Hello,

We publish picture cards for young children, and we'd like a desk toy to go with them: a card-reading drawing robot for ages three and up. The child stands a card in it. The robot says the word and draws the object with a felt pen while the child watches and copies. You would develop it, and our contract maker would build 100,000 a year. We aim for 12 euros ex works.

It should look like our character, a small pilot in a round light blue helmet with amber goggles, ear cups and orange details. At rest it may take up 200 mm in width, 220 mm in depth and 130 mm in height without the card, and weigh up to 500 g.

The cards are 50 x 86 x 0.5 mm. On the back they carry eight black or white fields, 5.6 mm apart and centred 4.6 mm above the lower edge. The pen is ours too, 10 mm thick and 90 mm long, and a parent must be able to change it without tools.

Drawings should fill at least 70 x 50 mm, at 20 mm/s or faster. Outlines should close to within 1 mm. There must be no stray marks between strokes, even on paper that curls up by 5 mm.

It should run for 1.3 hours of drawing away from the cable, on no more than 5 W, and charge overnight from 5 V USB-C. It must also draw on the cable when it is flat. The child needs draw, volume and power controls.

Children will grab whatever carries the pen, even while it moves. Nothing may break or pinch, and the family must be able to put it right by hand. EN 71, ASTM F963 and EN IEC 62115 apply, including their drop and pull tests.

The maker is a general toy factory. It moulds, die-casts, stamps, turns, welds plastics, prints and die-cuts, sews and populates circuit boards, and buys motors, springs, cells and fasteners from the usual suppliers.

Kind regards

## Design

**1. What the pen and the child ask**

A felt nib needs about 0.2 N. With friction of one half, that is 0.1 N of drag, so drawing is light work. The heavy load is a child's hand, and no arm of sensible size can resist it. The arm must let go instead.

**2. Two arms that meet at the pen**

- A gantry fits the size limits, but it puts rails on both sides of the paper, within reach of fingers, and cannot give way.
- A single jointed arm with a motor at its elbow carries 34.5 g there, 80 mm out. That tips the shoulder's bearing with 0.0345 x 9.81 x 80 = 27 N mm, and the motor's lead flexes with every stroke.
- A five-bar linkage keeps both motors in the body and all wires out of the arms.

I choose the linkage. The shoulders are 45 mm apart, because the motors' ears are 42 mm long and lie side by side. Upper arms of 80 mm and forearms of 102 mm reach a field of 80 x 50 mm, from 76 to 126 mm ahead of the body's axis.

The upper arm leaves through the side and then bends forward, so that its elbow lies 34° ahead of its stub. A straight arm would need a window running that much further into the face.

**3. Cheap motors, and their backlash**

The price decides for three 28BYJ-48 geared steppers, without encoders.

- Speed: 20 mm/s needs at most 20 / (80 x 0.84) = 0.30 rad/s, or 17°/s, at the shoulder. I plan for 60°/s.
- Torque: the forearms cross at 80 to 125° in the field, so a forearm carries up to 0.1 / sin 125° = 0.12 N. Times 80 mm, that is 10 mN m. I estimate another 6 for the friction of both elbows. The motor gives 30.
- Resolution: 4,096 half steps a turn move the elbow by 0.12 mm each.

The weakness is 1 to 3° of gear backlash, which is 1.4 to 4.2 mm at the elbow. The controller leads each motor by half its own backlash, measured on a test figure, toward the flank that friction loads.

Plain moulded journals replace ball bearings, also for cost. Each crank runs in the cradle and in its cover over an 18 mm span, which keeps the overhung arm off the gearbox bush. The 0.12 mm of play lets the pen droop by 0.12 / 18 x 150 = 1 mm.

**4. An arm that lets go**

Each arm plugs onto its crank 49 mm from the shoulder. Three dogs with 45° flanks locate it without play, and two 10 x 3 mm magnets hold it with about 6 N. Tipping it out takes 6 x 7.25 = 43.5 N mm, or 0.9 N at the elbow, 48 mm away. The motor can push only 30 / 80 = 0.38 N there, so it stalls before it throws its own arm off.

Loose magnets are dangerous if swallowed. One is therefore welded in behind the collar's 1 mm web, the other behind a 1.1 mm cap in the crank.

The exposed stub may still be leaned on. The pull test of EN 71-1 asks 90 N, and a magnet sits in the stub's head. With only a narrow rib along its root, the stub would yield at an estimated 60 N on that head. It needs twice that strength in bending: 2 x 60 = 120 N leaves room for an error in the estimate.

The stub is therefore 9.4 mm wide on top, and deepens from 5 mm at its head to 9.4 mm at its drum. There, 40 mm from the load, its section modulus is 109 mm³. ABS yields at about 45 MPa, so first yield comes at 109 x 45 / 40 = 123 N, still to be tested.

The same pull presses the crank sideways into its cover with 90 x 46 / 18 = 230 N. The cover's two bosses are therefore to be tested with the stub.

**5. Lifting the pen from inside**

A lifter at the pen would bring back the wires and the weight. Instead, the cradle with both shoulders rocks on one loose 3 x 70 mm steel axle, and a third stepper turns an acetal cam under its nose.

- The cam rises 8 x (sin 50° - sin 16°) = 3.9 mm at 42.4 mm from the axle, which tilts the cradle by 5.3°.
- At the field's near edge the nib is 104 mm from the axle and rises 104 x sin 5.3° = 9.6 mm.
- Lifting a pen that rests with 0.2 N takes 0.2 x 164 / 42.4 = 0.8 N at the cam. Times its 8 mm throw, that is about 6 mN m before friction, of the motor's 30.
- Gravity lowers the pen. The cam then turns on until it stands 1.2 mm clear, so it can't hold the nib off the paper.

The balance spring has 0.5 mm wire, a rate of about 0.47 N/mm and 8.5 mm of compression, so it pushes with 4 N. It stands 5.5 mm ahead of the axle and takes 4 x 5.5 / 164 = 0.13 N off the pen. It also presses the axle into vee-shaped holes, which removes the play without a press fit.

**6. Elbows and pen holder**

Each elbow is a 7 mm post in a greased eye. A wave washer presses the forearm onto a ring 13.8 mm across with 2.2 N, so the joint resists 2.2 x 6.9 = 15 N mm before it rocks. The raised pen asks for about 9.

The forearms stack at the pen. The lower one turns on a sleeve that is welded into the upper one. The sleeve grips the pen close above its nib, and a snap-on cap keeps it down.

**7. A round head that can be moulded**

The body narrows both upward and downward, so it parts at its widest place, 61.5 mm up. The goggles hide the joint at the front, and the arm windows interrupt it at the sides. Four screws in deep wells from below hold the halves together.

At 100,000 a year, moulding suits the plastic pieces.

- ABS serves for the shells, chassis and arms. It is stiff, and it welds and stakes well.
- Polycarbonate makes the goggles' lens and the lamp's, which must pass light, and the sheet under the main board, which must insulate.
- Acetal makes the sliding cam.
- Polypropylene makes the pen cap, which must stretch over barbs.

Walls are mostly 1.3 to 2.2 mm. The arms are 5 mm thick, the stubs up to 9.4 mm, and both are grooved from below. Crank, collar, elbow cap and small button each serve both sides from one design. The pad, foams and insulating sheet are die-cut.

**8. Reading, power and leads**

The card stands in a black chute in front of eight reflective sensors, one for each field.

An 18650 cell holds 3.7 x 1.8 = 6.7 Wh. It charges at 0.3 A. On the cable the port feeds the robot directly, so a flat cell doesn't stop it.

The shoulder motors' leads cross from the moving cradle to the main board. They return in free loops beside the board, so that their stiffness leaves the pen an estimated 0.14 to 0.25 N, still to be tested. Softer leads or longer loops must bring the low end up to the nib's 0.2 N.

**Putting it together**

1. Weld the magnets in behind their skins.
2. Fit motors, cranks and cover to the cradle.
3. Fit the lift motor, cam and spring to the inner frame. Add the cradle, slide in the axle and screw on the main board over its insulating sheet.
4. Put lamp, port board, foams and cell into the lower shell. Lower the chassis in whole, screw it down from above and plug in the body's leads.
5. Fit goggles, ear pods, speaker, buttons and card reader to the helmet.
6. Lay the helmet behind the body, plug in its three leads, close it, drive the four screws and stick on the pad.
7. Join the forearms to the upper arms, plug the arms on and weld in the pen sleeve.
8. Load the pen, draw the test figure and store the backlash.

For service, unplug the arms and remove the four case screws. The pad doesn't cover them. With the leads unplugged and its own four screws out, the chassis lifts out to free the cell.

**Against the brief**

- Price: not costed. Stock steppers, plain bearings and shared pieces serve it. A priced parts list has to show the 12 euros before tooling starts.
- Size at rest: met, 174 x 197 x 116 mm of the 200 x 220 x 130 mm allowed.
- Mass: met, 423 of 500 g.
- Field: met, 80 x 50 mm against 70 x 50 mm.
- Speed: met, 20 mm/s takes 17 of 60°/s at the worst place.
- Outlines within 1 mm: to be tested. The drive runs open loop and depends on the stored backlash. How much of the 1.4 to 4.2 mm the correction leaves has to be measured, and motors that leave too much sorted out.
- Lift over 5 mm of curl: met by calculation. 9.6 mm less up to 2.5 mm of play and sag leaves 7.1 mm.
- 5 W: to be tested. Three motors at 5 V and 0.2 A take 3 W, which leaves 2 W for the rest. A power budget must fit the speaker, the controller and the step-up stage's loss into that.
- 1.3 hours: to be tested. At the full 5 W a new cell lasts 6.7 / 5 = 1.3 h, with no reserve for ageing. A larger cell or a lower draw must provide one.
- Overnight charge: met, 1.8 / 0.3 = 6 h plus the taper. It is slow.
- Drawing on the cable: met with a charger of 1.5 A. It gives 5 x 1.5 = 7.5 W, against 5 W for the robot and 1.5 W for charging. A weaker port may not be enough, so the robot must draw less power on one, or its label must ask for 1.5 A if the buyer agrees.
- Character, card, voice, pen and controls: met. The sensors stand 5.6 mm apart and 4.6 mm above the card's lower edge, and draw, volume and power have a key each. The pen changes by hand.
- Grabbing, drops, pulls and the toy standards: to be tested, above all the magnet welds, the stub and the cradle's cover. By calculation the stub yields at 123 N, against the 90 N of the pull test.
- Pinching: not shown. At the window's rear edge, about 25 mm from the shoulder, the motor pushes a stub with 30 / 25 = 1.2 N. The gaps there and at the elbows must be checked for fingers through the whole travel.
- Putting it right by hand: met. An arm that has let go plugs back on without tools, and the motors home against their stops.

One trade-off remains. The sleeve joins both arms for good, so they are replaced as a pair.

A finger can reach beneath the main board through the windows. The board's solder tails are therefore cropped and smoothly domed, and a 0.5 mm sheet covers them, clamped by the board's four screws. Its free edges are still to be tried with the test finger.

design.py (build123d, millimetres) builds the pieces and their assembly, and ends with product, the parts list, where each made piece names the folder of its shop programs. Its other words: bodies: what moves as one, the first standing still; joins: how the copies of a body hold; joints: a tree, each at 0 in the pose drawn; after: joints that move first; holds_by: the pair that keeps a setting, or hand, or load; flexible: thin and springy; stops: copies that meet at the end of a range; loops: pins that close a linkage; followers: pushed along until they touch; springs: their two ends; cables: drawn only; order: each copy with the way it comes from, and how far; show: about six seconds of the product at work; yearly: how many are made in a year; spec: the ratings, loads, sizes and flows of such a product; drives: what moves each axis; tools: tool points with their payload. Part 1 of 2:

FILE: design.py
"""Card-reading drawing robot: a five-bar pen linkage on a tilting cradle, in a helmet-shaped shell."""
import math
from functools import cache

from build123d import *


# The face looks toward -y; the robot's own left is +x.
DRAFT, LONG_DRAFT = 1, 0.6
RIB = 1.3
PLAY = 0.2  # clearance of moulded fits, on diameter
LINK_PLAY = 0.12  # of the greased shoulders and elbows, whose core pins are lapped to size at the mould trial
WELD = 0.3  # melt stock of the ultrasonic shear joints, on diameter

# Tapping screws: thread, length, head, head height, pilot hole, clearance hole
CASE_SCREW = (2.6, 8, 4.9, 2.16, 2.0, 2.9)
MOTOR_SCREW = (2.9, 6.5, 5.5, 2.41, 2.3, 3.2)
BOARD_SCREW = (2.2, 6.5, 4.2, 1.83, 1.7, 2.4)
PILOT, CLEAR = 4, 5
BOSS_D, SMALL_BOSS_D = 5.4, 4.6

# Shell
HEIGHT, SHELL_R, WALL = 115, 51, 2.2
BASE_Z, BASE_R = 1.5, 28
# A shell that narrows both ways cannot be moulded whole: it parts behind the goggles, and the seam shows only from them to the windows and round the back
SEAM_Z, NOSE_Z, NOSE_W = 61.5, 71.3, (38, 14)  # the lower shell rises behind the goggles' nose notch: its top, and its width at the seam and there
LIP_H, LIP_T, LIP_GAP = 1.6, 1, 0.15
BOWL = [(BASE_R, BASE_Z), (37.5, 5.5), (44.3, 12), (48.4, 20), (50.2, 32), (50.7, 45), (SHELL_R, SEAM_Z)]
DOME = [(SHELL_R, SEAM_Z), (50.4, 73), (48, 86.5), (42.3, 97.5), (32, 106.8), (18, 112.6), (0, HEIGHT)]
SILL_Z, LINTEL_Z, WINDOW_FRONT, WINDOW_REAR, WINDOW_R = 46.5, 63.4, -22.5, 34, 1.5
COLUMNS = [(s * x, y) for x, y in ((20, -30.5), (20, 37)) for s in (1, -1)]  # case screws
COLUMN_Z, COLUMN_D, COLUMN_BORE, COLUMN_FLOOR, COLUMN_RIB_Z = 77, 7.8, 5.3, 2, 43
TIE_RIB, PILOT_TOPS = 13, (99.5, 99.5, 93, 93)
PAD_D, PAD_T = 53, 2
CHIN_Z, CHIN_D, CHIN_DISH_D, CHIN_Y = 42.8, 11.5, 15.5, -49.8
CHIN_FLANGE_D, CHIN_FLANGE_Y, CHIN_SOCKET_Y = 14, -47.9, -45.3
PORT_Z, PORT_W, PORT_H = 22.5, 16, 7.2  # takes the overmould of a USB-C plug, 12.35 x 6.5
SPEAKER_Z, SPEAKER_Y, SPEAKER_D, SPEAKER_RIM = 75.5, 44, 28, 2.4
GRILLE_RINGS, GRILLE_PITCH, GRILLE_HOLE = 4, 2.6, 1.4
# Forks under the crown, in which the helmet's leads are wedged clear of the case screws: x, y, width at the lead
FORKS = {"reader": (9, -21, 2.8), "buttons": (-9, -21, 2.05), "speaker": (0, 31, 1.7)}
FORK_L, FORK_Z, FORK_LEAD_Z = 4, 91, 96

# Goggles: half of the outline (x, z), on a spherical front
GOGGLES = [(0, 94), (17, 93), (31, 91), (38.8, 88), (42.4, 80), (41.8, 71), (37.5, 62.8), (28, 59.5), (18, 60.2), (10, 63.5), (5, 68), (0, 69.6)]
GOGGLE_Y, GOGGLE_DRAFT, GOGGLE_WALL = -45, 1.6, 2.2
GOGGLE_RIM = 0.9
LENS_R, LENS_FRONT, LENS_Z, LENS_T = 85, -53.2, 63, 1.3
LENS_STUDS = [(s * x, z) for x, z in ((20, 70), (10, 83)) for s in (1, -1)]  # the staking tip passes under and between the case screws' bosses
STUD_D, STUD_HEAD_D, STUD_HEAD_T = 3, 5.4, 1.3  # heat stakes

# Ear pods: (x of the step's face, radius, edge radius)
EAR_Y, EAR_Z, EAR_WALL = 6.5, 68.3, 1.6
EAR_STEPS = [(54.8, 18.3, 3.2), (57.4, 13.7, 1.8), (60, 11, 2)]
EAR_STUDS = [(EAR_Y + s * 5, 71) for s in (1, -1)]

# Buttons
BUTTON_Y, BUTTON_PROUD, BUTTON_GAP = -1.2, 0.8, 0.2
BIG_BUTTON, BIG_BUTTON_FULL, SMALL_BUTTON_D, SMALL_BUTTON_X = (24.6, 23.6), 0.8, 9, 20.8
BUTTON_WALL, BUTTON_FLANGE, STEM_D = 1.4, 1.2, 3.2
BUTTON_PLAY = 0.35  # over the flange, so that no key can hold its switch down
SWITCH_W, SWITCH_BODY_H, SWITCH_H, SWITCH_TRAVEL = 6, 3.5, 5, 0.25  # 6 x 6 tactile switch

# Card and chute
CARD_W, CARD_H, CARD_T, CARD_R, CARD_Y, CARD_TOP = 50, 86, 0.5, 3, 18.2, 175.4
SLOT_L, SLOT_W = 54, 1.6
THROAT_L, THROAT_Z, FLARE_H = CARD_W + 0.8, 105.3, 1.2  # the slot narrows to less than the chute's mouth, and holds the card upright
CARD_Z = CARD_TOP - CARD_H
CHUTE_TOP, CHUTE_WALL, CHUTE_SLOT = 102, 1.4, 1.1
CHUTE_EAR_X, CHUTE_EAR_Z, CHUTE_EAR_T = 30.8, 92, 2
SENSORS, SENSOR_PITCH, SENSOR_Z, SENSOR_WINDOW = 8, 5.6, 94, (4.4, 6.4)
READER_GAP, READER_SCREW_X, READER_SCREW_Z = 3.6, 21, 85

# Five-bar linkage
SHOULDER_X, SHOULDER_Y, ARM_Z = 22.5, 13.2, 50.3
STUB_ANGLE, STUB_FORWARD, STUB_BACK = 26, 45, 40
BEND_AT, BEND_R, BEND_ANGLE, TAIL = 56, 17, 104, 24
FOREARM = 102
ARM_W, FOREARM_W, ARM_T, ARM_GAP = 9.6, 9.8, 5, 0.1
GROOVE_W, GROOVE_DEPTH, ARM_RIB = 1.2, 1.8, 1.6  # shallow, so that the arms are stiff in twist
HAUNCH_W, HAUNCH_H, HAUNCH_FLAT, HAUNCH_END = 9.4, 4.4, 9, 42  # the stub deepens toward its drum, and by calculation bears 120 N on its head
ELBOW_D, ELBOW_CAP_D, ELBOW_CAP_T = 14.4, 10, 1.4
ELBOW_POST_D, ELBOW_STEM_D, ELBOW_STEM_L, ELBOW_POCKET_D = 7, 3.5, 6, 11.2
ELBOW_WELD_L, THRUST_RING = 2, (13.8, 11.8)  # the stem is welded at its tip, far from the running faces
# A wave washer holds each forearm on its thrust ring with 2.2 N: the elbow bears 15 N mm before it rocks, and the raised pen asks 9
WASHER_D, WASHER_BORE, WASHER_T, WASHER_FREE, WASHER_GAP = 10, 7.2, 0.08, 0.8, 0.5
COLLAR_AT, COLLAR_STEP, COLLAR_END, COLLAR_D, COLLAR_NECK_D = 43, 50.2, 55.7, 17.5, 15
HEAD_SINK, ARM_HEAD_D = 0.3, 12.5
KEY_W, KEY_R = 1.6, 5.4
# Each magnet is welded in behind a closed skin: the collar's web, or a cap in the crank. The pair pulls with 6 N
MAGNET_D, MAGNET_T, MAGNET_PLAY, SKIN, SKIN_GAP, MAGNET_CAP_D, MAGNET_CAP_T = 10, 3, 0.1, 1, 0.15, 10.8, 1.1
MAGNET_CAP_LEAD = 0.2  # chamfer on the cap and on its seat, which start it square under the horn
# Three dogs seat on their flanks, without play, and ride out of their notches at about 1 N an arm on the pen
DOGS, DOG_W, DOG_L, DOG_FLANK, DOG_R, NOTCH_R = 3, 5.2, 2, 45, 6.4, 6.2
CRANK_HEAD_D, CRANK_BACK_D, CRANK_LAND, SOCKET_D, SOCKET_MOUTH_D = 14.5, 13, 2.6, 14.9, 15.6  # the head can tip out of the socket
WEB_AT = COLLAR_STEP - SKIN
CRANK_FACE = WEB_AT - SKIN_GAP
ARM_HEAD_AT = COLLAR_STEP + MAGNET_T + 2 * MAGNET_PLAY

# Pen holder
HUB_D, HUB_FLANGE_T = 19, 1.4
SLEEVE_Z, SLEEVE_D, SLEEVE_TOP_D = 15.3, 12.2, 12.8
SLEEVE_JOURNAL_D, SLEEVE_SEAT_D, SLEEVE_SPIGOT_D, SLEEVE_SPIGOT_H = 14.7, 14, 13.2, 9
SLEEVE_STEP = 2  # the journal runs on into the right forearm, and keeps the weld's flash from the left one
SLEEVE_WELD_L = 1.5  # the gap round the spigot above the weld traps its melt, under the cap's seat
PEN_RIBS, PEN_RIB_W, PEN_RIB_TOP, PEN_GRIP = 3, 1, 24, 0.08  # ribs at the foot of the bore grip the pen, close over its nib
TONGUE_W, TONGUE_SLIT, BARB_D, BARB_AT, PEN_PLAY = 5, 1.5, 14, 1.6, 0.3  # two tongues of the sleeve snap into a groove as deep as the cap can be stripped from
CAP_D, CAP_TOP_D, CAP_EDGE_Z, CAP_TOP_Z, CAP_WALL = 17, 13, 95.8, 97.8, 1.3
PEN_D, PEN_L, PEN_BORE = 10, 90, 10.3  # the set's own pen, 10 x 90
PEN_NECK_D, PEN_SHOULDER_Z, NIB_D, NIB_L = 5.6, 16.7, 2.7, 4.6

# 28BYJ-48 geared stepper
CAN_D, CAN_H, SHAFT_OFFSET, EAR_PITCH, MOTOR_EAR_T, MOTOR_BOSS_D = 28, 19, 8, 35, 0.8, 9
SHAFT_D, SHAFT_L, FLATS, FLATS_AT, LEAD_AT = 5, 10, 3, 4, 25
SHAFT_GRIP = 0.08  # the flats carry the torque; cranks and cam are also trapped along their shafts
SHAFT_RELIEF = 0.7  # over the shaft's shoulder and tip, which vary by 0.5: a crank is pressed down to a shim on the deck
MOTOR_TORQUE = 0.03  # N m, with 4.2 V left across the coils

# Cradle, cranks and lift
DECK_Z, DECK_T, DECK_R, DECK_FRONT, DECK_NOSE, DECK_REAR = SILL_Z, 2, 47.3, -22, -14.2, 31.5
MOTOR_Z, MOTOR_BOSS_OD = 40.5, 6.2
MOTOR_SCREWS = [(s * SHOULDER_X + e * EAR_PITCH / 2, SHOULDER_Y - SHAFT_OFFSET) for s in (1, -1) for e in (1, -1)]
DRUM_D, DRUM_FLOAT, LOWER_JOURNAL_Z, UPPER_JOURNAL_D, JOURNAL_L = 11.4, (0.1, 0.4), 42.5, 8, 3.6  # float: over the deck, under the cover
COVER_Z, COVER_T, COVER_SIZE, COVER_Y = 57.7, 2, (58, 16), 14.5
COVER_SCREWS = [(9, 18), (-9, 18)]
HOME_AT, HOME_D = 20, 4.2
LEAD_X, LEAD_Y = 33, -18.7  # where the shoulder motors' leads rise past the deck
LOOP_X, LOOP_Y, LOOP_Z, LOOP_R = 35, 14, 77, 7  # the turn of their slack loops, beside the main board and above the windows
# The cradle rocks on one loose axle, which two ribs of the shell keep in. Its holes are squares set on a corner, so that it lies in a vee at each
PIVOT_Y, PIVOT_Z, PIVOT_D, PIVOT_L = 28, 42, 3, 70
AXLE_STOP_X, AXLE_STOP_L, AXLE_STOP_Z = PIVOT_L / 2 + PLAY, 8, 43.8
CHEEK_X, CHEEK_T, CHEEK_W, CHEEK_Z = 29.5, 3, 8.6, 46
LUG_X, LUG_T, LUG_W, LUG_Z = CHEEK_X + 0.3, 3.6, 6.8, 38.3
CROSS_RIB_Y, DECK_RIB_Z = 21.2, 41.1
LIFT_Y, LIFT_Z = -21, 33
CAM_HUB_R, CAM_NOSE_R, CAM_THROW, CAM_W, CAM_CORE_D = 4, 3, 8, 3.8, 3
CAM_START, CAM_SWING, CAM_HOME = 16, 34, 16  # degrees: the nose above level as the nib meets the paper, on to pen up, and back to the home stop
CAM_RISE = CAM_THROW * (math.sin(math.radians(CAM_START + CAM_SWING)) - math.sin(math.radians(CAM_START)))
CAM_CLEAR = CAM_NOSE_R + CAM_THROW * math.sin(math.radians(CAM_START)) - CAM_HUB_R  # at home, where it stands while the pen draws: 1.2 mm, or 3 to 4.6 at the nib
CAM_LUG_L, CAM_LUG_W, CAM_LUG_T = 11.5, 3, 1.4
FOLLOWER_X, FOLLOWER_SIZE, KEEPER_X, KEEPER_GAP = 4, (12, 1.4), 4, 1  # the keeper stands behind the cam, so that it cannot leave its shaft
FOLLOWER_Y, FOLLOWER_Z = LIFT_Y + FLATS_AT + CAM_W / 2, LIFT_Z + CAM_HUB_R + CAM_CLEAR
# Close ahead of the axle the spring pushes up with 4 N: that holds each vee shut with 1.4 N, against 0.2 N from the nib's drag, and leaves
# 0.2 N on the pen, near and far. Its lean keeps the cradle against one cheek.
SPRING_TOP, SPRING_LEAN, SPRING_L, SPRING_FREE, SPRING_D, SPRING_WIRE, SPRING_COILS = (0, 22.5, 40.5), 8, 11.5, 20, 6, 0.5, 7
SPRING_SEAT_D, SPRING_PEG_D, SPRING_PEG_H, SPRING_CORE_D = 6.6, 4, 1.8, 2.6
SPRING = Pos(SPRING_TOP) * Rot(0, SPRING_LEAN, 0) * Pos(0, 0, -SPRING_L)
# The pen rises by 9.6 to 15 mm, of which play and sag in the arms take 1.5 to 2.5.
LIFT_ANGLE, SINK_ANGLE = (math.degrees(math.asin(z / (PIVOT_Y - FOLLOWER_Y - FOLLOWER_SIZE[1] / 2))) for z in (CAM_RISE, CAM_CLEAR))

# Inner frame and cell
FRAME_Z, FRAME_T, FRAME_X = 16.5, 2, 28.5
FRAME_SCREWS = [(s * x, y) for x, y in ((28, -26.8), (33.5, 18)) for s in (1, -1)]  # in reach from above, so that the chassis lifts out whole
FRAME_EAR_W, FRAME_PILOT_Z, DRIVER_D = 7, 9.8, 6
POST_X, POST_FRONT, POST_D, POST_BORE, POST_BORE_Z = 25, -20, 6, 3.4, 49
REAR_BORE_Z, REAR_PILOT_Z = 38.5, 47.5  # the rear posts' cores stop short of the axle
POSTS = [(s * POST_X, y) for y in (POST_FRONT, PIVOT_Y) for s in (1, -1)]
MOTOR_WALL_Z, REAR_WALL_Z = 44, 34
CELL_D, CELL_L, CELL_END, CELL_Z = 18.5, 69, 34.5, 16.4  # 18650 with its protection circuit, 68.5 to 70 long; its lead is at the front
CELL_BAY_D, CELL_BAY_L, CELL_BAY_Z = 19, 71.6, 16.2  # the foam presses the cell up into the frame's saddles, and the pad back against the rear wall
END_WALL_W, END_WALL_Z, GUSSET_X, GUSSET_L, GUSSET_Z = 16, (20.5, 22.5), 6, 12, 17.3  # front and rear; two gussets tie each to the shell
CELL_PAD, CELL_PAD_Z = (14, 10, 4), 15
SADDLES, SADDLE_Z, SADDLE_W = (-19, 24), 14, 23
FOAM, FLOOR_Z = (12, 30, 5), BASE_Z + WALL

# Boards: size, and where the underside's origin lies
BOARD_T, BOARD_R = 1.6, 2
MAIN_BOARD, MAIN_Y, MAIN_Z = (58, 56), (POST_FRONT + PIVOT_Y) / 2, 66
SHEET_T = 0.5  # the insulating sheet between the main board and its posts
BUTTON_BOARD, BUTTON_BOARD_Z = (54, 28), 99.9
BUTTON_SCREWS = [(s * 16.5, e * 10.2) for s in (1, -1) for e in (1, -1)]
READER_BOARD, READER_Z = (50, 19), 90
PORT_BOARD, PORT_Y, PORT_BOARD_Z, PORT_CORNER = (29, 8.4), 40.8, 19.3, (7, 2.5)
PORT_SCREWS = [(11.4, -1), (-11.4, -1)]
PORT_PADS = [(7, -2.2), (-7, -2.2)]
WIRE_D, CELL_WIRE_D = 0.8, 1.3  # AWG 28 and 24
SWITCHES = [(0, 0), (SMALL_BUTTON_X, 0), (-SMALL_BUTTON_X, 0)]
# JST wire-to-board series: pitch, length beyond the end pins, width, height, mated height
XH, PH = (2.5, 2.45, 5.75, 7, 9.8), (2, 1.95, 4.5, 6, 8)
# Sockets of the main board: x, y, angle
MAIN_SOCKETS = {"left": (24.5, -11, 90), "right": (-24.5, -11, 270), "lift": (0, -23.5, 0), "cell": (-14.5, -24, 0), "lamp": (14.5, -24, 0),
                "port": (15, 24, 180), "speaker": (-12, 24, 180), "reader": (25, 9, 90), "buttons": (-25, 9, 270)}
READER_SOCKET, BUTTON_SOCKET = (0, -6.2), (-6, -9)

# Worked out from the sizes above
LEFT_FOREARM_Z, RIGHT_FOREARM_Z = ARM_Z - ARM_T - ARM_GAP, ARM_Z + ARM_T + ARM_GAP
HUB_BOTTOM, HUB_SPLIT, HUB_TOP = LEFT_FOREARM_Z - ARM_T / 2, RIGHT_FOREARM_Z - ARM_T / 2, RIGHT_FOREARM_Z + ARM_T / 2
ELBOW = Vector(BEND_AT, -BEND_R) + Vector(TAIL, BEND_R).rotate(Axis.Z, -BEND_ANGLE)  # seen from the left shoulder
LEFT_ELBOW = Vector(SHOULDER_X, SHOULDER_Y) + ELBOW.rotate(Axis.Z, -STUB_ANGLE)
FOREARM_ANGLE = math.degrees(math.asin(LEFT_ELBOW.X / FOREARM))
PEN_Y = LEFT_ELBOW.Y - FOREARM * math.cos(math.radians(FOREARM_ANGLE))
CAP_SEAT = 1.5 * ARM_T + ARM_GAP - ELBOW_CAP_T  # end of an elbow's post, from the upper arm's middle plane
PORT_LEAD_Y = PORT_Y + PORT_PADS[0][1]
SWITCH_TOP = BUTTON_BOARD_Z + BOARD_T + SWITCH_H
UP, DOWN = (Align.CENTER, Align.CENTER, Align.MIN), (Align.CENTER, Align.CENTER, Align.MAX)


def slope(angle):
    return math.tan(math.radians(angle))


def post(d, root, tip, draft=LONG_DRAFT):
    """A round boss or core pin on the z axis, d across at its tip and wider at its root."""
    plane = Plane((0, 0, root), z_dir=(0, 0, tip - root))
    return Solid.make_cone(d / 2 + abs(tip - root) * slope(draft), d / 2, abs(tip - root), plane)


def rib(length, width, root, tip, draft=LONG_DRAFT):
    """A drafted block on the z axis, length x width at its tip and larger at its root."""
    plane, more = Plane((0, 0, root), x_dir=(1, 0, 0), z_dir=(0, 0, tip - root)), 2 * abs(tip - root) * slope(draft)
    return Solid.extrude_taper(Face.make_rect(length + more, width + more, plane), (0, 0, tip - root), draft)


def rod(d, start, end, draft=0.0):
    """A cylinder from one point to another; with draft, it is d across halfway and widens toward its end."""
    way = Vector(end) - Vector(start)
    plane, more = Plane(start, z_dir=way), way.length / 2 * slope(draft)
    return Solid.make_cone(d / 2 - more, d / 2 + more, way.length, plane) if draft else Solid.make_cylinder(d / 2, way.length, plane)


def pilot(screw, mouth, end):
    """The cored hole for a tapping screw on the z axis: to size at its mouth, and drafted."""
    return post(screw[PILOT] - 2 * abs(end - mouth) * slope(LONG_DRAFT), mouth, end)


def profile(points, tangents, inset):
    """Points of the shell's section, inset from the outside."""
    curve = Edge.make_spline([Vector(p) for p in points], [Vector(t) for t in tangents])
    return [curve @ (k / 12) + (curve % (k / 12)).rotate(Axis.Z, 90) * inset for k in range(13)]


@cache
def bowl(inset=0.0):
    """The solid form of the lower shell."""
    tangents = [(1, slope(16)), (slope(DRAFT), 1)]
    points = profile(BOWL, tangents, inset)
    points[0], points[-1] = Vector(BASE_R - inset * slope(8), BASE_Z + inset), Vector(SHELL_R - inset, SEAM_Z)
    with BuildPart() as part:
        with BuildSketch(Plane.XZ):
            with BuildLine():
                Spline(*points, tangents=tangents)
                Polyline(points[-1], (0, SEAM_Z), (0, points[0].Y), points[0])
            make_face()
        revolve(axis=Axis.Z)
    return part.part


@cache
def dome(inset=0.0):
    """The solid form of the helmet."""
    tangents = [(-slope(DRAFT), 1), (-1, 0)]
    points = profile(DOME, tangents, inset)
    points[0], points[-1] = Vector(SHELL_R - inset, SEAM_Z), Vector(0, HEIGHT - inset)
    with BuildPart() as part:
        with BuildSketch(Plane.XZ):
            with BuildLine():
                Spline(*points, tangents=tangents)
                Polyline(points[-1], (0, SEAM_Z), points[0])
            make_face()
        revolve(axis=Axis.Z, revolution_arc=360)
    return part.part.rotate(Axis.Z, 135)


@cache
def windows():
    """The two arm windows, widest at the seam."""
    lean = (SEAM_Z - SILL_Z) * slope(DRAFT)
    with BuildPart() as part:
        with BuildSketch(Plane.YZ.offset(30)) as outline:
            Polygon((WINDOW_FRONT, SILL_Z), (WINDOW_REAR, SILL_Z), (WINDOW_REAR + lean, SEAM_Z), (WINDOW_REAR, LINTEL_Z),
                    (WINDOW_FRONT, LINTEL_Z), (WINDOW_FRONT - lean, SEAM_Z), align=None)
            fillet([v for v in outline.vertices() if abs(v.Y - SEAM_Z) > 1], WINDOW_R)
        extrude(amount=SHELL_R)
        mirror(about=Plane.YZ)
    return part.part


def tie_ribs():
    """Where the ribs stand that tie the screw columns to the wall."""
    return [Rot(0, 0, math.degrees(math.atan2(y, x))) * Pos(math.hypot(x, y) + TIE_RIB / 2 + 1.5, 0) for x, y in COLUMNS]


def chin_opening():
    with BuildPart() as part:
        with BuildSketch(Plane.XY.offset(CHIN_Z)):
            flare = (CHIN_DISH_D - CHIN_D) / 2
            Polygon((0, -46), (0, -53), (CHIN_DISH_D / 2, -53), (CHIN_DISH_D / 2, CHIN_Y - 0.65 * flare), (CHIN_D / 2, CHIN_Y), (CHIN_D / 2, -46), align=None)
        revolve(axis=Axis((0, 0, CHIN_Z), (0, 1, 0)))
    return part.part


def port_opening(reach=SHELL_R + 1):
    with BuildPart() as part:
        with BuildSketch(Plane.XZ.offset(-44)):
            with Locations((0, PORT_Z)):
                RectangleRounded(PORT_W, PORT_H, 1.2)
        extrude(amount=44 - reach)
    return part.part


def cell_bay():
    return rod(CELL_BAY_D, (0, CELL_END - CELL_BAY_L, CELL_BAY_Z), (0, CELL_END, CELL_BAY_Z))


def nose(grow=0.0):
    """A prism along y on the outline of the lower shell's nose."""
    (wide, narrow), low = (w / 2 + 1.5 * grow for w in NOSE_W), SEAM_Z - 1
    with BuildPart() as part:
        with BuildSketch(Plane.XZ.offset(40)):
            Polygon((wide, low), (wide, SEAM_Z), (narrow, NOSE_Z + grow), (-narrow, NOSE_Z + grow), (-wide, SEAM_Z), (-wide, low), align=None)
        extrude(amount=SHELL_R - 38)
    return part.part


@cache
def make_lower_shell():
    with BuildPart() as inside:
        with Locations(*COLUMNS):
            add(post(COLUMN_D, 0, COLUMN_Z))
        with Locations(*tie_ribs()):
            add(rib(TIE_RIB, 1, 5, COLUMN_RIB_Z))
        with Locations(*FRAME_SCREWS):
            add(post(BOSS_D, 0, FRAME_Z))
        with Locations(*[(x, PORT_Y + y) for x, y in PORT_SCREWS]):
            add(post(SMALL_BOSS_D, 0, PORT_BOARD_Z))
        with Locations(*[(0, y) for y in SADDLES]):
            add(rib(SADDLE_W, RIB, 0, SADDLE_Z))
        add(cell_bay(), mode=Mode.SUBTRACT)
        for face, s, top in zip((CELL_END - CELL_BAY_L, CELL_END), (-1, 1), END_WALL_Z):
            middle = face + s * (RIB / 2 + (top - CELL_Z + CELL_D / 2) * slope(LONG_DRAFT))
            with Locations((0, middle)):
                add(rib(END_WALL_W, RIB, 0, top))
            with Locations((GUSSET_X, middle + s * GUSSET_L / 2), (-GUSSET_X, middle + s * GUSSET_L / 2)):
                add(rib(RIB, GUSSET_L, 0, GUSSET_Z))
        with Locations(*[Rot(0, 0, turn) * Pos(AXLE_STOP_X + AXLE_STOP_L / 2, y) for turn, y in ((0, PIVOT_Y), (180, -PIVOT_Y))]):
            stop = rib(AXLE_STOP_L, RIB, FRAME_Z, AXLE_STOP_Z)
            add(stop.chamfer(1, None, [stop.edges().group_by(Axis.Z)[-1].sort_by(Axis.X)[0]]))
        add(bowl(WALL / 2) + post(2 * SHELL_R - 2 * WALL, COLUMN_Z + 1, SEAM_Z, 0.1), mode=Mode.INTERSECT)
    with BuildPart() as part:
        add(bowl())
        add(bowl(WALL), mode=Mode.SUBTRACT)
        with BuildSketch(Plane.XY.offset(SEAM_Z)):
            Circle(SHELL_R - WALL + LIP_T)
        extrude(amount=LIP_H)
        add(nose() & dome())
        add(post(2 * (SHELL_R - WALL), NOSE_Z + 1, SEAM_Z), mode=Mode.SUBTRACT)
        add(windows(), mode=Mode.SUBTRACT)
        add(inside.part)
        with Locations(*COLUMNS):
            add(post(COLUMN_BORE, 0, COLUMN_Z - COLUMN_FLOOR), mode=Mode.SUBTRACT)
        with Locations(*[(x, y, COLUMN_Z) for x, y in COLUMNS]):
            Hole(CASE_SCREW[CLEAR] / 2, COLUMN_FLOOR + 1)
        with Locations(*FRAME_SCREWS):
            add(pilot(CASE_SCREW, FRAME_Z, FRAME_PILOT_Z), mode=Mode.SUBTRACT)
        with Locations(*[(x, PORT_Y + y) for x, y in PORT_SCREWS]):
            add(pilot(BOARD_SCREW, PORT_BOARD_Z, PORT_BOARD_Z - 7), mode=Mode.SUBTRACT)
        Cylinder(PAD_D / 2 + 0.2, PAD_T, align=UP, mode=Mode.SUBTRACT)
        add(chin_opening(), mode=Mode.SUBTRACT)
        add(port_opening(), mode=Mode.SUBTRACT)
    return part.part


def grille_holes():
    places = [(0, 0)] + [(ring * GRILLE_PITCH * math.sin(k * math.pi / 3 / ring), ring * GRILLE_PITCH * math.cos(k * math.pi / 3 / ring))
                         for ring in range(1, GRILLE_RINGS + 1) for k in range(6 * ring)]
    return [rod(GRILLE_HOLE, (x, SPEAKER_Y + 0.6, SPEAKER_Z + z), (x, SHELL_R + 2, SPEAKER_Z + z), DRAFT) for x, z in places]


def lens_studs(d, draft=0.0):
    return [rod(d, (x, -37.5, z), (x, LENS_FRONT, z), draft) for x, z in LENS_STUDS]


def ear_studs(d, side=1, draft=0.0):
    return [rod(d, (side * 43, y, z), (side * (EAR_STEPS[-1][0] - EAR_WALL / 2), y, z), draft) for y, z in EAR_STUDS]


def button_form(big, grow, draft=0.0):
    """An upright prism on a button's outline, grown all round."""
    bottom, top = HEIGHT - 14, HEIGHT + 3
    if not big:
        if draft:
            return post(SMALL_BUTTON_D + 2 * grow - 12 * slope(draft), bottom, top, draft).translate((SMALL_BUTTON_X, BUTTON_Y))
        return rod(SMALL_BUTTON_D + 2 * grow, (SMALL_BUTTON_X, BUTTON_Y, bottom), (SMALL_BUTTON_X, BUTTON_Y, top))
    with BuildPart() as part:
        for z in (bottom, top):
            a, b = (size / 2 + grow + (HEIGHT - z) * slope(draft) for size in BIG_BUTTON)
            with BuildSketch(Plane((0, BUTTON_Y, z))):
                with BuildLine():
                    Bezier((a, 0), (a, BIG_BUTTON_FULL * b), (BIG_BUTTON_FULL * a, b), (0, b))
                    mirror(about=Plane.YZ)
                    mirror(about=Plane.XZ)
                make_face()
        loft(ruled=True)
    return part.part


def card_slot():
    """The slot in the crown: its ends flare from the throat to the surface."""
    throat, mouth, low, high = THROAT_L / 2, SLOT_L / 2, CHUTE_TOP - 1, HEIGHT
    with BuildPart() as part:
        with BuildSketch(Plane.XZ.offset(-CARD_Y)):
            Polygon((0, low), (throat, low), (throat, THROAT_Z), (mouth, THROAT_Z + FLARE_H), (mouth, high), (0, high), align=None)
            mirror(about=Plane.YZ)
        extrude(amount=SLOT_W / 2, both=True)
    return part.part


@cache
def make_helmet():
    rail_x, rail_z, rim_y = SPEAKER_D / 2, SPEAKER_Z - 7, SPEAKER_Y - SPEAKER_RIM / 2
    chute_bosses = [(s * CHUTE_EAR_X, CARD_Y) for s in (1, -1)]
    button_bosses = [(x, BUTTON_Y + y) for x, y in BUTTON_SCREWS]
    button_seat, chute_seat = BUTTON_BOARD_Z + BOARD_T, CHUTE_EAR_Z + CHUTE_EAR_T
    with BuildPart() as inside:
        with Locations(*COLUMNS):
            add(post(BOSS_D, HEIGHT, COLUMN_Z))
        with Locations(*tie_ribs()):
            add(rib(TIE_RIB, 1, 105, COLUMN_Z + 1))
        with Locations(*button_bosses):
            add(post(SMALL_BOSS_D, HEIGHT, button_seat))
        with Locations(*chute_bosses):
            add(post(SMALL_BOSS_D, HEIGHT, chute_seat))
        with Locations((rail_x, rim_y + 1.3), (-rail_x, rim_y + 1.3)):
            add(rib(3, 8, 100, rail_z))
        with Locations((0, rim_y)):
            add(rib(SPEAKER_D + 0.1, SPEAKER_RIM + 0.04, rail_z - 1, SPEAKER_Z + 6.6), mode=Mode.SUBTRACT)
        for x, y, gap in FORKS.values():
            with Locations(*[(x, y + s * ((gap + RIB) / 2 + (FORK_LEAD_Z - FORK_Z) * slope(DRAFT))) for s in (1, -1)]):
                add(rib(FORK_L, RIB, HEIGHT, FORK_Z, DRAFT))
        add(dome(WALL / 2), mode=Mode.INTERSECT)
    with BuildPart() as part:
        add(dome())
        add(dome(WALL), mode=Mode.SUBTRACT)
        with Locations((0, 0, SEAM_Z)):
            Cylinder(SHELL_R - WALL + LIP_T + LIP_GAP, 2 * (LIP_H + LIP_GAP), mode=Mode.SUBTRACT)
        add([windows(), nose(LIP_GAP)], mode=Mode.SUBTRACT)
        for hole in lens_studs(STUD_D + PLAY) + ear_studs(STUD_D + PLAY) + ear_studs(STUD_D + PLAY, -1):
            add(hole, mode=Mode.SUBTRACT)
        add(inside.part)
        add([pilot(CASE_SCREW, COLUMN_Z, top).translate(at) for at, top in zip(COLUMNS, PILOT_TOPS)], mode=Mode.SUBTRACT)
        with Locations(*button_bosses):
            add(pilot(BOARD_SCREW, button_seat, button_seat + 8), mode=Mode.SUBTRACT)
        with Locations(*chute_bosses):
            add(pilot(BOARD_SCREW, chute_seat, chute_seat + 7), mode=Mode.SUBTRACT)
        small = button_form(False, BUTTON_GAP)
        add([button_form(True, BUTTON_GAP), small, small.mirror(Plane.YZ)], mode=Mode.SUBTRACT)
        add(card_slot(), mode=Mode.SUBTRACT)
        add(grille_holes(), mode=Mode.SUBTRACT)
    return part.part


@cache
def goggle_form(inset, draft=0.0):
    """A prism along y on the goggles' outline, inset all round, and wider toward the helmet by its draft."""
    tangents = [Vector(1, 0), Vector(-1, 0)]
    curve = Edge.make_spline([Vector(p) for p in GOGGLES], tangents)
    with BuildPart() as part:
        for y in (LENS_FRONT - 3, -18):
            by = inset - (y - GOGGLE_Y) * slope(draft)
            with BuildSketch(Plane.XZ.offset(-y)):
                with BuildLine():
                    Spline(*[curve @ (k / 24) + (curve % (k / 24)).rotate(Axis.Z, -90) * by for k in range(25)], tangents=tangents)
                    mirror(about=Plane.YZ)
                make_face()
        loft(ruled=True)
    return part.part


def lens_ball(depth=0.0):
    """The ball on which the lens's front lies, or a smaller one behind it."""
    return Solid.make_sphere(LENS_R - depth, Plane((0, LENS_FRONT + LENS_R, LENS_Z), x_dir=(0, 1, 0), z_dir=(0, 0, 1)))


@cache
def make_goggle_frame():
    with BuildPart() as part:
        add(goggle_form(0, GOGGLE_DRAFT))
        add(lens_ball(), mode=Mode.INTERSECT)
        add(goggle_form(GOGGLE_WALL, GOGGLE_DRAFT), mode=Mode.SUBTRACT)
        add(goggle_form(GOGGLE_RIM + 0.1) - lens_ball(LENS_T), mode=Mode.SUBTRACT)
        add(dome() + rod(2 * SHELL_R, (0, 0, SILL_Z), (0, 0, SEAM_Z)), mode=Mode.SUBTRACT)
    return part.part


def stake_heads(studs):
    """The heads that heat staking leaves on the inside of the helmet."""
    return [(stud & dome(WALL)) - dome(WALL + STUD_HEAD_T) for stud in studs]


@cache
def lens_plate():
    with BuildPart() as part:
        add(goggle_form(GOGGLE_RIM + 0.2))
        add(lens_ball(), mode=Mode.INTERSECT)
        add(lens_ball(LENS_T), mode=Mode.SUBTRACT)
    return part.part


def lens_shanks():
    return [(stud & lens_ball(LENS_T / 2)) - dome(WALL + STUD_HEAD_T / 2) for stud in lens_studs(STUD_D, LONG_DRAFT)]


@cache
def make_lens():
    with BuildPart() as part:
        add(lens_plate())
        add(lens_shanks())
        add(stake_heads(lens_studs(STUD_HEAD_D)))
    return part.part


@cache
def ear_form(inset=0.0):
    """The stepped arch of the left ear pod, running on into the helmet."""
    root = 38
    with BuildPart() as part:
        with BuildSketch(Plane((0, EAR_Y, EAR_Z))) as half:
            points, x0 = [(root, 0)], root
            for x, r, _ in EAR_STEPS:
                points += [(x0, r - inset + (x - inset - x0) * slope(2 * DRAFT)), (x - inset, r - inset)]
                x0 = x - inset
            Polygon(*points, (x0, 0), align=None)
            for x, r, edge in EAR_STEPS:
                if edge > inset + 0.3:
                    fillet(half.vertices().sort_by_distance((x - inset, r - inset, 0))[0], edge - inset)
        revolve(axis=Axis((0, EAR_Y, EAR_Z), (1, 0, 0)), revolution_arc=180)
        extrude(part.faces().sort_by(Axis.Z).filter_by(Plane.XY), amount=EAR_Z - LINTEL_Z + 1)
        split(bisect_by=Plane((SHELL_R, 0, LINTEL_Z + inset), z_dir=(-slope(DRAFT), 0, 1)), keep=Keep.TOP)
    return part.part


@cache
def ear_cup():
    with BuildPart() as part:
        add(ear_form())
        add(ear_form(EAR_WALL), mode=Mode.SUBTRACT)
        add(dome(), mode=Mode.SUBTRACT)
    return part.part


def ear_shanks():
    return [stud - dome(WALL + STUD_HEAD_T / 2) for stud in ear_studs(STUD_D, 1, LONG_DRAFT)]


@cache
def make_left_ear_pod():
    with BuildPart() as part:
        add(ear_cup())
        add(ear_shanks())
        add(stake_heads(ear_studs(STUD_HEAD_D)))
    return part.part


def make_right_ear_pod():
    with BuildPart() as part:
        add(make_left_ear_pod())
        mirror(about=Plane.YZ, mode=Mode.REPLACE)
    return part.part


def button(big):
    """A hollow key whose top follows the crown, with a flange under the shell and a stem down to its switch."""
    with BuildPart() as part:
        add(button_form(big, 0, DRAFT))
        add(dome(-BUTTON_PROUD), mode=Mode.INTERSECT)
        fillet(part.faces().sort_by(Axis.Z)[-1].outer_wire().edges(), 0.5)
        add(button_form(big, BUTTON_FLANGE) & dome(WALL + BUTTON_PLAY))
        add(dome(WALL + BUTTON_PLAY + BUTTON_FLANGE), mode=Mode.SUBTRACT)
        add(button_form(big, -BUTTON_WALL, DRAFT) & dome(BUTTON_WALL - BUTTON_PROUD), mode=Mode.SUBTRACT)
        add(post(STEM_D, HEIGHT + 1, SWITCH_TOP).translate((0 if big else SMALL_BUTTON_X, BUTTON_Y)) & dome())
    return part.part


@cache
def make_large_button():
    return button(True)


@cache
def make_small_button():
    return button(False)


def make_chin_lens():
    """Light guide with a raised ring and eye; its axis is z, and z = 0 lies on the robot's axis."""
    face, flange, socket = -CHIN_Y, -CHIN_FLANGE_Y, -CHIN_SOCKET_Y
    with BuildPart() as part:
        with BuildSketch(Plane.XZ):
            with BuildLine():
                Polyline((1.9, face), (2.1, face))
                ThreePointArc((2.1, face), (3.05, face + 0.35), (4, face))
                Polyline((4, face), (CHIN_D / 2 - 0.3, face), (CHIN_D / 2 - 0.05, face - 0.3), (CHIN_D / 2 - 0.05, flange), (CHIN_FLANGE_D / 2, flange),
                         (CHIN_FLANGE_D / 2, flange - 1.2), (4.5, flange - 1.2), (4.4, flange + 0.2), (2.8, flange + 0.2), (2.7, socket), (1.8, socket),
                         (1.55, socket + 0.3), (1.55, socket + 2.65))
                TangentArc((1.55, socket + 2.65), (0, socket + 4.2), tangent=(0, 1))
                Line((0, socket + 4.2), (0, face + 0.5))
                TangentArc((0, face + 0.5), (1.9, face), tangent=(1, 0))
            make_face()
        revolve(axis=Axis.Z)
    return part.part


def make_pad():
    with BuildPart() as part:
        Cylinder(PAD_D / 2, PAD_T, align=UP)
    return part.part


def foam(length, width, thickness):
    with BuildPart() as part:
        with BuildSketch():
            RectangleRounded(length, width, 1)
        extrude(amount=thickness)
    return part.part


def make_cell_foam():
    return foam(*FOAM)


def make_cell_pad():
    return foam(*CELL_PAD)


def make_card():
    with BuildPart() as part:
        with BuildSketch():
            RectangleRounded(CARD_W, CARD_H, CARD_R)
        extrude(amount=CARD_T)
    return part.part


def sensor_places():
    return [(k - (SENSORS - 1) / 2) * SENSOR_PITCH for k in range(SENSORS)]


def chute_openings():
    """The sensors' windows and the reader's pilot holes."""
    with BuildPart() as part:
        with BuildSketch(Plane.XZ):
            with Locations(*[(x, SENSOR_Z) for x in sensor_places()]):
                Rectangle(*SENSOR_WINDOW)
        extrude(amount=-2 * READER_GAP)
        for s in (1, -1):
            add(rod(BOARD_SCREW[PILOT], (s * READER_SCREW_X, -2.5, READER_SCREW_Z), (s * READER_SCREW_X, 2 * READER_GAP, READER_SCREW_Z)))
    return part.part


@cache
def make_card_chute():
    length, width, parting = CARD_W + 1 + 2 * CHUTE_WALL, CHUTE_SLOT + 2 * CHUTE_WALL, CHUTE_EAR_Z + CHUTE_EAR_T / 2
    rise, fall = CHUTE_TOP - parting, parting - CARD_Z + CHUTE_WALL
    with BuildPart() as part:
        with BuildSketch(Plane.XY.offset(parting)):
            Rectangle(length + 0.6, width + 0.8)
        extrude(amount=rise, taper=LONG_DRAFT)
        add(rib(length + 0.6 - 2 * fall * slope(DRAFT), width + 0.8 - 2 * fall * slope(DRAFT), parting, parting - fall, DRAFT))
        with BuildSketch(Plane.XY.offset(CHUTE_EAR_Z)):
            with Locations((CHUTE_EAR_X - 1, 0), (1 - CHUTE_EAR_X, 0)):
                RectangleRounded(8, 6, 2)
        extrude(amount=CHUTE_EAR_T)
        with Locations((READER_SCREW_X, 0), (-READER_SCREW_X, 0)):
            add(rib(5, width, CARD_Z - 0.5, READER_SCREW_Z - 2.6, DRAFT))
        with BuildSketch(Plane.XZ.offset(-1.2)):
            with Locations((0, SENSOR_Z)):
                Rectangle(SENSORS * SENSOR_PITCH + 1.4, SENSOR_WINDOW[1] + 2.6)
            with Locations((READER_SCREW_X, READER_SCREW_Z), (-READER_SCREW_X, READER_SCREW_Z)):
                Circle(SMALL_BOSS_D / 2)
        extrude(amount=1.2 - READER_GAP)
        add(rib(CARD_W + 0.4, CHUTE_SLOT, CHUTE_TOP, CARD_Z, 1.5), mode=Mode.SUBTRACT)
        chamfer(part.faces().sort_by(Axis.Z)[-1].inner_wires()[0].edges(), 0.5)
        add(chute_openings(), mode=Mode.SUBTRACT)
        with Locations((CHUTE_EAR_X, 0, CHUTE_TOP), (-CHUTE_EAR_X, 0, CHUTE_TOP)):
            Hole(BOARD_SCREW[CLEAR] / 2)
    return part.part


def lift_wall_openings():
    """The lift motor's pilot and screw holes, and the pockets that core its two pillars."""
    front, screw_z = LIFT_Y - 3, LIFT_Z + SHAFT_OFFSET
    with BuildPart() as part:
        add(rod(MOTOR_BOSS_D + PLAY, (0, front, LIFT_Z), (0, LIFT_Y + 3, LIFT_Z)))
        for x in (EAR_PITCH / 2, -EAR_PITCH / 2):
            add(rod(MOTOR_SCREW[PILOT], (x, front, screw_z), (x, LIFT_Y + 6.6, screw_z)))
            with Locations(Plane((x, 0, (FRAME_Z + FRAME_T + screw_z - 3) / 2), x_dir=(1, 0, 0), z_dir=(0, 1, 0))):
                add(rib(2.8, screw_z - 4 - FRAME_Z - FRAME_T, front, LIFT_Y + 4.4, DRAFT))
    return part.part


def pivot_hole(vee, start=-SHELL_R, end=SHELL_R):
    """The axle's hole, which it touches on two flanks: the upper ones (1) or the lower ones (-1)."""
    with BuildPart() as part:
        with BuildSketch(Plane.YZ.offset(start)):
            with Locations((PIVOT_Y, PIVOT_Z - vee * LINK_PLAY / math.sqrt(2))):
                RectangleRounded(PIVOT_D + LINK_PLAY, PIVOT_D + LINK_PLAY, 1, rotation=45)
        extrude(amount=end - start)
    return part.part


def pivot_lead_in(face):
    """The chamfer of the axle's hole in an outer face at that x."""
    s = math.copysign(1, face)
    return Solid.make_cone(PIVOT_D / 2 + 1, PIVOT_D / 2 - 0.1, 1.1, Plane((face + s * 0.2, PIVOT_Y, PIVOT_Z), z_dir=(-s, 0, 0)))


def spring_seat(root, end):
    """A pillar from the height root, with a leaning face and a peg for the spring's lower (0) or upper (1) end."""
    face, way = Plane(SPRING * Pos(0, 0, end * SPRING_L)), 1 - 2 * end
    x, y, z = face.origin
    with BuildPart() as part:
        add(post(SPRING_SEAT_D, root, z + way).translate((x, y)))
        split(bisect_by=face, keep=Keep.TOP if end else Keep.BOTTOM)
        with Locations(face):
            add(post(SPRING_PEG_D, 0, way * SPRING_PEG_H, SPRING_LEAN + 5))
    return part.part


def spring_core(root, end):
    x, y, z = (SPRING * Pos(0, 0, end * SPRING_L)).position
    return post(SPRING_CORE_D, root, z, DRAFT).translate((x, y))


@cache
def make_inner_frame():
    top, inner = FRAME_Z + FRAME_T, CELL_BAY_D / 2
    with BuildPart() as part:
        with Locations((0, LIFT_Y)):
            add(rib(2 * POST_X - 5, 2 * FRAME_T, FRAME_Z, MOTOR_WALL_Z))
        with Locations((EAR_PITCH / 2, LIFT_Y), (-EAR_PITCH / 2, LIFT_Y)):
            add(rib(5.8, 12, FRAME_Z, MOTOR_WALL_Z))
        with Locations((CAM_LUG_L - 1.2, LIFT_Y)):
            add(rib(2.4, 2 * FLATS_AT - 0.4, FRAME_Z, LIFT_Z - CAM_LUG_W / 2))
        split(bisect_by=Plane.XZ.offset(-LIFT_Y), keep=Keep.BOTTOM)
        with BuildSketch(Plane.XY.offset(FRAME_Z)):
            with Locations((0, (LIFT_Y + PIVOT_Y) / 2)):
                Rectangle(2 * FRAME_X, PIVOT_Y - LIFT_Y)
                Rectangle(2 * inner + 4, PIVOT_Y - LIFT_Y, mode=Mode.SUBTRACT)
            for x, y in FRAME_SCREWS:
                root = Vector(math.copysign(POST_X, x), max(y, POST_FRONT + 2))
                SlotCenterPoint((root + (x, y)) / 2, (x, y), FRAME_EAR_W)
        extrude(amount=FRAME_T)
        with Locations((0, PIVOT_Y)):
            add(rib(2 * POST_X - 5, FRAME_T, FRAME_Z, REAR_WALL_Z))
        with Locations(*POSTS):
            add(post(POST_D, FRAME_Z, MAIN_Z - SHEET_T))
        with Locations(*[(s * (CHEEK_X - CHEEK_T / 2), PIVOT_Y) for s in (1, -1)]):
            add(rib(CHEEK_T, CHEEK_W, FRAME_Z, CHEEK_Z))
        for places, bore_z, pilot_z in ((POSTS[:2], POST_BORE_Z, POST_BORE_Z), (POSTS[2:], REAR_BORE_Z, REAR_PILOT_Z)):
            with Locations(*places):
                add([post(POST_BORE, FRAME_Z, bore_z), pilot(BOARD_SCREW, MAIN_Z - SHEET_T, pilot_z)], mode=Mode.SUBTRACT)
        with Locations((SPRING.position.X, (SPRING.position.Y + PIVOT_Y) / 2)):
            add(rib(SPRING_SEAT_D - 1, PIVOT_Y - SPRING.position.Y, FRAME_Z, SPRING.position.Z - 0.6))
        add(spring_seat(FRAME_Z, 0))
        add(spring_core(FRAME_Z, 0), mode=Mode.SUBTRACT)
        with Locations(*[(x, y, top) for x, y in FRAME_SCREWS]):
            Hole(CASE_SCREW[CLEAR] / 2)
        add([cell_bay(), lift_wall_openings(), pivot_hole(1), pivot_lead_in(CHEEK_X), pivot_lead_in(-CHEEK_X)], mode=Mode.SUBTRACT)
    return part.part


def shoulders():
    return [(SHOULDER_X, SHOULDER_Y), (-SHOULDER_X, SHOULDER_Y)]


@cache
def make_cradle():
    under = DECK_Z - DECK_T
    home = Vector(SHOULDER_X, SHOULDER_Y) + Vector(HOME_AT, -(ARM_W + HOME_D) / 2 - 0.05).rotate(Axis.Z, -STUB_FORWARD)
    with BuildPart() as part:
        with BuildSketch(Plane.XY.offset(under)):
            Circle(DECK_R)
            with Locations((0, (DECK_FRONT + DECK_REAR) / 2)):
                Rectangle(2 * SHELL_R, DECK_REAR - DECK_FRONT, mode=Mode.INTERSECT)
            with Locations((0, DECK_NOSE - 8)):
                RectangleRounded(2 * LEAD_X + 5, 16, 2, mode=Mode.SUBTRACT)
            with Locations((0, FOLLOWER_Y + 1.8)):
                RectangleRounded(2 * FOLLOWER_X + FOLLOWER_SIZE[0] + 3, 6, 1)
            with Locations(*[(s * (LUG_X - 4.3), PIVOT_Y + 0.8) for s in (1, -1)]):
                RectangleRounded(8.4, 12, 0.6, mode=Mode.SUBTRACT)
            with Locations(*FRAME_SCREWS[2:]):
                Circle(DRIVER_D / 2, mode=Mode.SUBTRACT)
        extrude(amount=DECK_T)
        with Locations(*shoulders()):
            add(post(MOTOR_BOSS_D + 3.2, under, MOTOR_Z, DRAFT))
        with Locations(*MOTOR_SCREWS):
            add(post(MOTOR_BOSS_OD, under, MOTOR_Z, DRAFT))
        with Locations((0, (FOLLOWER_Y + CROSS_RIB_Y) / 2)):
            add(rib(RIB, CROSS_RIB_Y - FOLLOWER_Y, under, DECK_RIB_Z))
        with Locations((0, CROSS_RIB_Y)):
            add(rib(2 * (LUG_X + RIB), RIB, under, DECK_RIB_Z))
        with Locations(*[(s * (LUG_X + RIB / 2 + 0.2), (CROSS_RIB_Y + PIVOT_Y) / 2) for s in (1, -1)]):
            add(rib(RIB, PIVOT_Y - CROSS_RIB_Y, under, DECK_RIB_Z))
        with Locations((FOLLOWER_X, FOLLOWER_Y)):
            add(rib(*FOLLOWER_SIZE, under, FOLLOWER_Z, DRAFT))
        with Locations((KEEPER_X, LIFT_Y + FLATS_AT + CAM_W + KEEPER_GAP + 2)):
            add(rib(RIB, 4, under, LIFT_Z + 1))
        add(spring_seat(under, 1))
        add(spring_core(DECK_Z, 1), mode=Mode.SUBTRACT)
        with Locations(*[(s * (LUG_X + LUG_T / 2), PIVOT_Y) for s in (1, -1)]):
            add(rib(LUG_T, LUG_W, under, LUG_Z))
        with Locations(*COVER_SCREWS):
            add(post(BOSS_D, DECK_Z, COVER_Z))
        with Locations((home.X, home.Y), (-home.X, home.Y)):
            add(post(HOME_D, DECK_Z, ARM_Z + 2))
        with Locations(*shoulders()):
            bore = MOTOR_BOSS_D + PLAY
            add([post(bore, MOTOR_Z, LOWER_JOURNAL_Z), post(bore, DECK_Z, LOWER_JOURNAL_Z), post(bore, DECK_Z, DECK_Z - 0.3, 45)], mode=Mode.SUBTRACT)
        with Locations(*MOTOR_SCREWS):
            add(pilot(MOTOR_SCREW, MOTOR_Z, DECK_Z), mode=Mode.SUBTRACT)
        with Locations(*COVER_SCREWS):
            add(pilot(CASE_SCREW, COVER_Z, DECK_Z), mode=Mode.SUBTRACT)
        add([pivot_hole(-1), pivot_lead_in(LUG_X + LUG_T), pivot_lead_in(-LUG_X - LUG_T)], mode=Mode.SUBTRACT)
    return part.part


def make_cradle_cover():
    with BuildPart() as part:
        with BuildSketch(Plane.XY.offset(COVER_Z)):
            with Locations((0, COVER_Y)):
                RectangleRounded(*COVER_SIZE, 7)
        extrude(amount=COVER_T)
        with Locations(*[(x, y, COVER_Z) for x, y in shoulders()]):
            Cylinder(UPPER_JOURNAL_D / 2 + 1.6, JOURNAL_L, align=UP)
        with Locations(*[(x, y, COVER_Z) for x, y in COVER_SCREWS]):
            Cylinder(BOSS_D / 2 + 1.3, 1.2, align=DOWN)
            add(post(BOSS_D + 0.1, -1.2, 0, 10), mode=Mode.SUBTRACT)
            Hole(CASE_SCREW[CLEAR] / 2)
        with Locations(*[(x, y, COVER_Z) for x, y in shoulders()]):
            bore = UPPER_JOURNAL_D + LINK_PLAY
            add([post(bore, 0, JOURNAL_L), post(bore, 0, 0.3, 45)], mode=Mode.SUBTRACT)
    return part.part


def make_balance_spring():
    with BuildPart() as part:
        Cylinder(SPRING_D / 2, SPRING_L, align=UP)
        Hole(SPRING_D / 2 - SPRING_WIRE)
    return part.part

def shaft_section(grow=0.0):
    """The stepper's shaft: 5 mm round with two flats 3 mm apart."""
    with BuildSketch() as section:
        Circle((SHAFT_D + grow) / 2)
        Rectangle(2 * SHAFT_D, FLATS + grow, mode=Mode.INTERSECT)
    return section.sketch


def make_cam():
    """A hub and a nose joined by straight flanks, and behind them the lug that meets the home stop."""
    ahead = Vector(1, 0).rotate(Axis.Z, -CAM_START)
    nose, flanks = ahead * CAM_THROW, [ahead.rotate(Axis.Z, s * math.degrees(math.acos((CAM_HUB_R - CAM_NOSE_R) / CAM_THROW))) for s in (1, -1)]
    with BuildPart() as part:
        with BuildSketch(Plane.XY.offset(FLATS_AT)):
            with BuildLine():
                Line(flanks[0] * CAM_HUB_R, nose + flanks[0] * CAM_NOSE_R)
                ThreePointArc(nose + flanks[0] * CAM_NOSE_R, nose + ahead * CAM_NOSE_R, nose + flanks[1] * CAM_NOSE_R)
                Line(nose + flanks[1] * CAM_NOSE_R, flanks[1] * CAM_HUB_R)
                ThreePointArc(flanks[1] * CAM_HUB_R, -ahead * CAM_HUB_R, flanks[0] * CAM_HUB_R)
            make_face()
        extrude(amount=CAM_W, dir=(0, 0, 1))
        chamfer(part.edges().group_by(Axis.Z)[-1], 0.3)
        add(post(CAM_CORE_D, FLATS_AT + CAM_W, FLATS_AT + 0.5, DRAFT).translate(nose - ahead), mode=Mode.SUBTRACT)
        with BuildSketch(Plane.XY.offset(FLATS_AT)):
            Circle(CAM_HUB_R - 0.05)
            with PolarLocations(CAM_LUG_L / 2, 1, -CAM_HOME):
                Rectangle(CAM_LUG_L, CAM_LUG_W)
        extrude(amount=-CAM_LUG_T)
        extrude(shaft_section(-SHAFT_GRIP), amount=SHAFT_L, mode=Mode.SUBTRACT)
        add(post(SHAFT_D + 0.1, FLATS_AT - CAM_LUG_T, FLATS_AT, 6), mode=Mode.SUBTRACT)
    return part.part


def arm_section(width):
    with BuildSketch() as section:
        SlotOverall(width, ARM_T)
    return section.sketch


def groove_section():
    """The two grooves that core an arm from below and leave a rib between them."""
    with BuildSketch() as section:
        with Locations(*[(s * (ARM_RIB + GROOVE_W) / 2, GROOVE_DEPTH - ARM_T / 2) for s in (1, -1)]):
            Trapezoid(GROOVE_W + 0.1, GROOVE_DEPTH + 0.5, 90 - 1.5, align=(Align.CENTER, Align.MAX))
    return section.sketch


def straight_grooves(start, end):
    with BuildPart() as part:
        extrude(Plane.YZ.offset(start) * groove_section(), amount=end - start, dir=(1, 0, 0))
        for x, s in ((start, 1), (end, -1)):
            split(bisect_by=Plane((x, 0, -ARM_T), z_dir=(s, 0, -slope(DRAFT))), keep=Keep.TOP)
    return part.part


def dogs(length, inner):
    """Three wedges on the collar's web, one of them lowest, from the radius inner outward; or, longer, their notches in the crank."""
    with BuildPart() as part:
        for k in range(DOGS):
            with BuildSketch(Plane(Rot(360 * k / DOGS, 0, 0) * Plane((WEB_AT, 0, -inner), x_dir=(0, -1, 0), z_dir=(0, 0, -1)).location)):
                Trapezoid(DOG_W, length, 90 - DOG_FLANK, align=(Align.CENTER, Align.MIN))
            extrude(amount=SOCKET_MOUTH_D / 2 - inner)
    return part.part


def crank_head():
    """The crank's round end, with the magnet's pocket, the cap's seat and the notches."""
    r, back, seat, pocket = CRANK_HEAD_D / 2, COLLAR_AT + HEAD_SINK - 0.2, (MAGNET_CAP_D - WELD) / 2, (MAGNET_D + MAGNET_PLAY) / 2
    ledge = CRANK_FACE - MAGNET_CAP_T
    floor = ledge - MAGNET_T - MAGNET_PLAY
    with BuildPart() as part:
        with BuildSketch():
            Polygon((floor, 0), (floor, pocket), (ledge, pocket + 0.03), (ledge, seat), (CRANK_FACE - MAGNET_CAP_LEAD, seat), (CRANK_FACE, seat + MAGNET_CAP_LEAD),
                    (CRANK_FACE, r - 0.4), (CRANK_FACE - 0.4, r), (CRANK_FACE - CRANK_LAND, r), (back + 0.25, CRANK_BACK_D / 2), (back, 0), align=None)
        revolve(axis=Axis.X)
        add(dogs(DOG_L + 0.3, NOTCH_R - 1) - rod(2 * NOTCH_R, (COLLAR_AT, 0, 0), (COLLAR_STEP, 0, 0)), mode=Mode.SUBTRACT)
    return part.part


def haunch_top(x):
    return ARM_T / 2 + HAUNCH_H * min(1, (HAUNCH_END - x) / (HAUNCH_END - HAUNCH_FLAT))


def haunch():
    with BuildPart() as part:
        for x in (2.5, HAUNCH_FLAT, HAUNCH_END + 2):  # from within the drum, level under the cover, and on into the head
            with BuildSketch(Plane.YZ.offset(x)) as section:
                Trapezoid(HAUNCH_W, haunch_top(x), 90 - DRAFT, align=(Align.CENTER, Align.MIN))
                fillet(section.vertices().group_by(Axis.Y)[-1], 1)
        loft(ruled=True)
    return part.part


def stub_groove(grow=0.0):
    """The one groove that cores the stub and its haunch from below."""
    start, end, roof = DRUM_D / 2 + 0.2 - grow, COLLAR_AT - 0.2 + grow, GROOVE_DEPTH - ARM_T / 2 + grow
    high = roof + haunch_top(start) - ARM_T / 2
    with BuildPart() as part:
        with BuildSketch(Plane.XZ):
            Polygon((0, -ARM_T), (COLLAR_STEP, -ARM_T), (COLLAR_STEP, roof), (HAUNCH_END, roof), (start - 1, high), (0, high), align=None)
        extrude(amount=ARM_W, both=True)
        with Locations(((start + end) / 2, 0)):
            add(rib(end - start, GROOVE_W + 2 * grow, -ARM_T / 2 - 0.1, high + 1, DRAFT), mode=Mode.INTERSECT)
    return part.part


@cache
def make_crank():
    """Its origin is on the shoulder axis, in the plane of the arms; the stub runs along x."""
    low, high, shaft = DECK_Z - ARM_Z + DRUM_FLOAT[0], COVER_Z - ARM_Z - DRUM_FLOAT[1], MOTOR_Z - ARM_Z
    with BuildPart() as part:
        extrude(Plane.YZ * arm_section(ARM_W), amount=COLLAR_AT + 1)
        add(haunch())
        add(stub_groove(), mode=Mode.SUBTRACT)
        add(crank_head())
        with BuildSketch(Plane.XZ):
            drum, lower, upper = DRUM_D / 2, (MOTOR_BOSS_D + PLAY - LINK_PLAY) / 2, UPPER_JOURNAL_D / 2
            foot, top, lean = LOWER_JOURNAL_Z - ARM_Z, COVER_Z + JOURNAL_L - ARM_Z, slope(LONG_DRAFT)
            Polygon((0, foot), (lower - 0.4, foot), (lower, foot + 0.4), (lower + (low - foot) * lean, low), (drum - 0.1, low), (drum, 0), (drum - 0.1, high),
                    (upper + (top - high) * lean, high), (upper, top - 0.4), (upper - 0.4, top), (0, top), align=None)
        revolve(axis=Axis.Z)
        extrude(Plane.XY.offset(shaft + SHAFT_L + SHAFT_RELIEF) * shaft_section(-SHAFT_GRIP), amount=-SHAFT_L, mode=Mode.SUBTRACT)
        add(post(SHAFT_D + 0.1, foot, shaft + FLATS_AT + SHAFT_RELIEF, 8), mode=Mode.SUBTRACT)
        add(post(SHAFT_D, top, shaft + SHAFT_L + SHAFT_RELIEF + 1.3, DRAFT), mode=Mode.SUBTRACT)
    return part.part
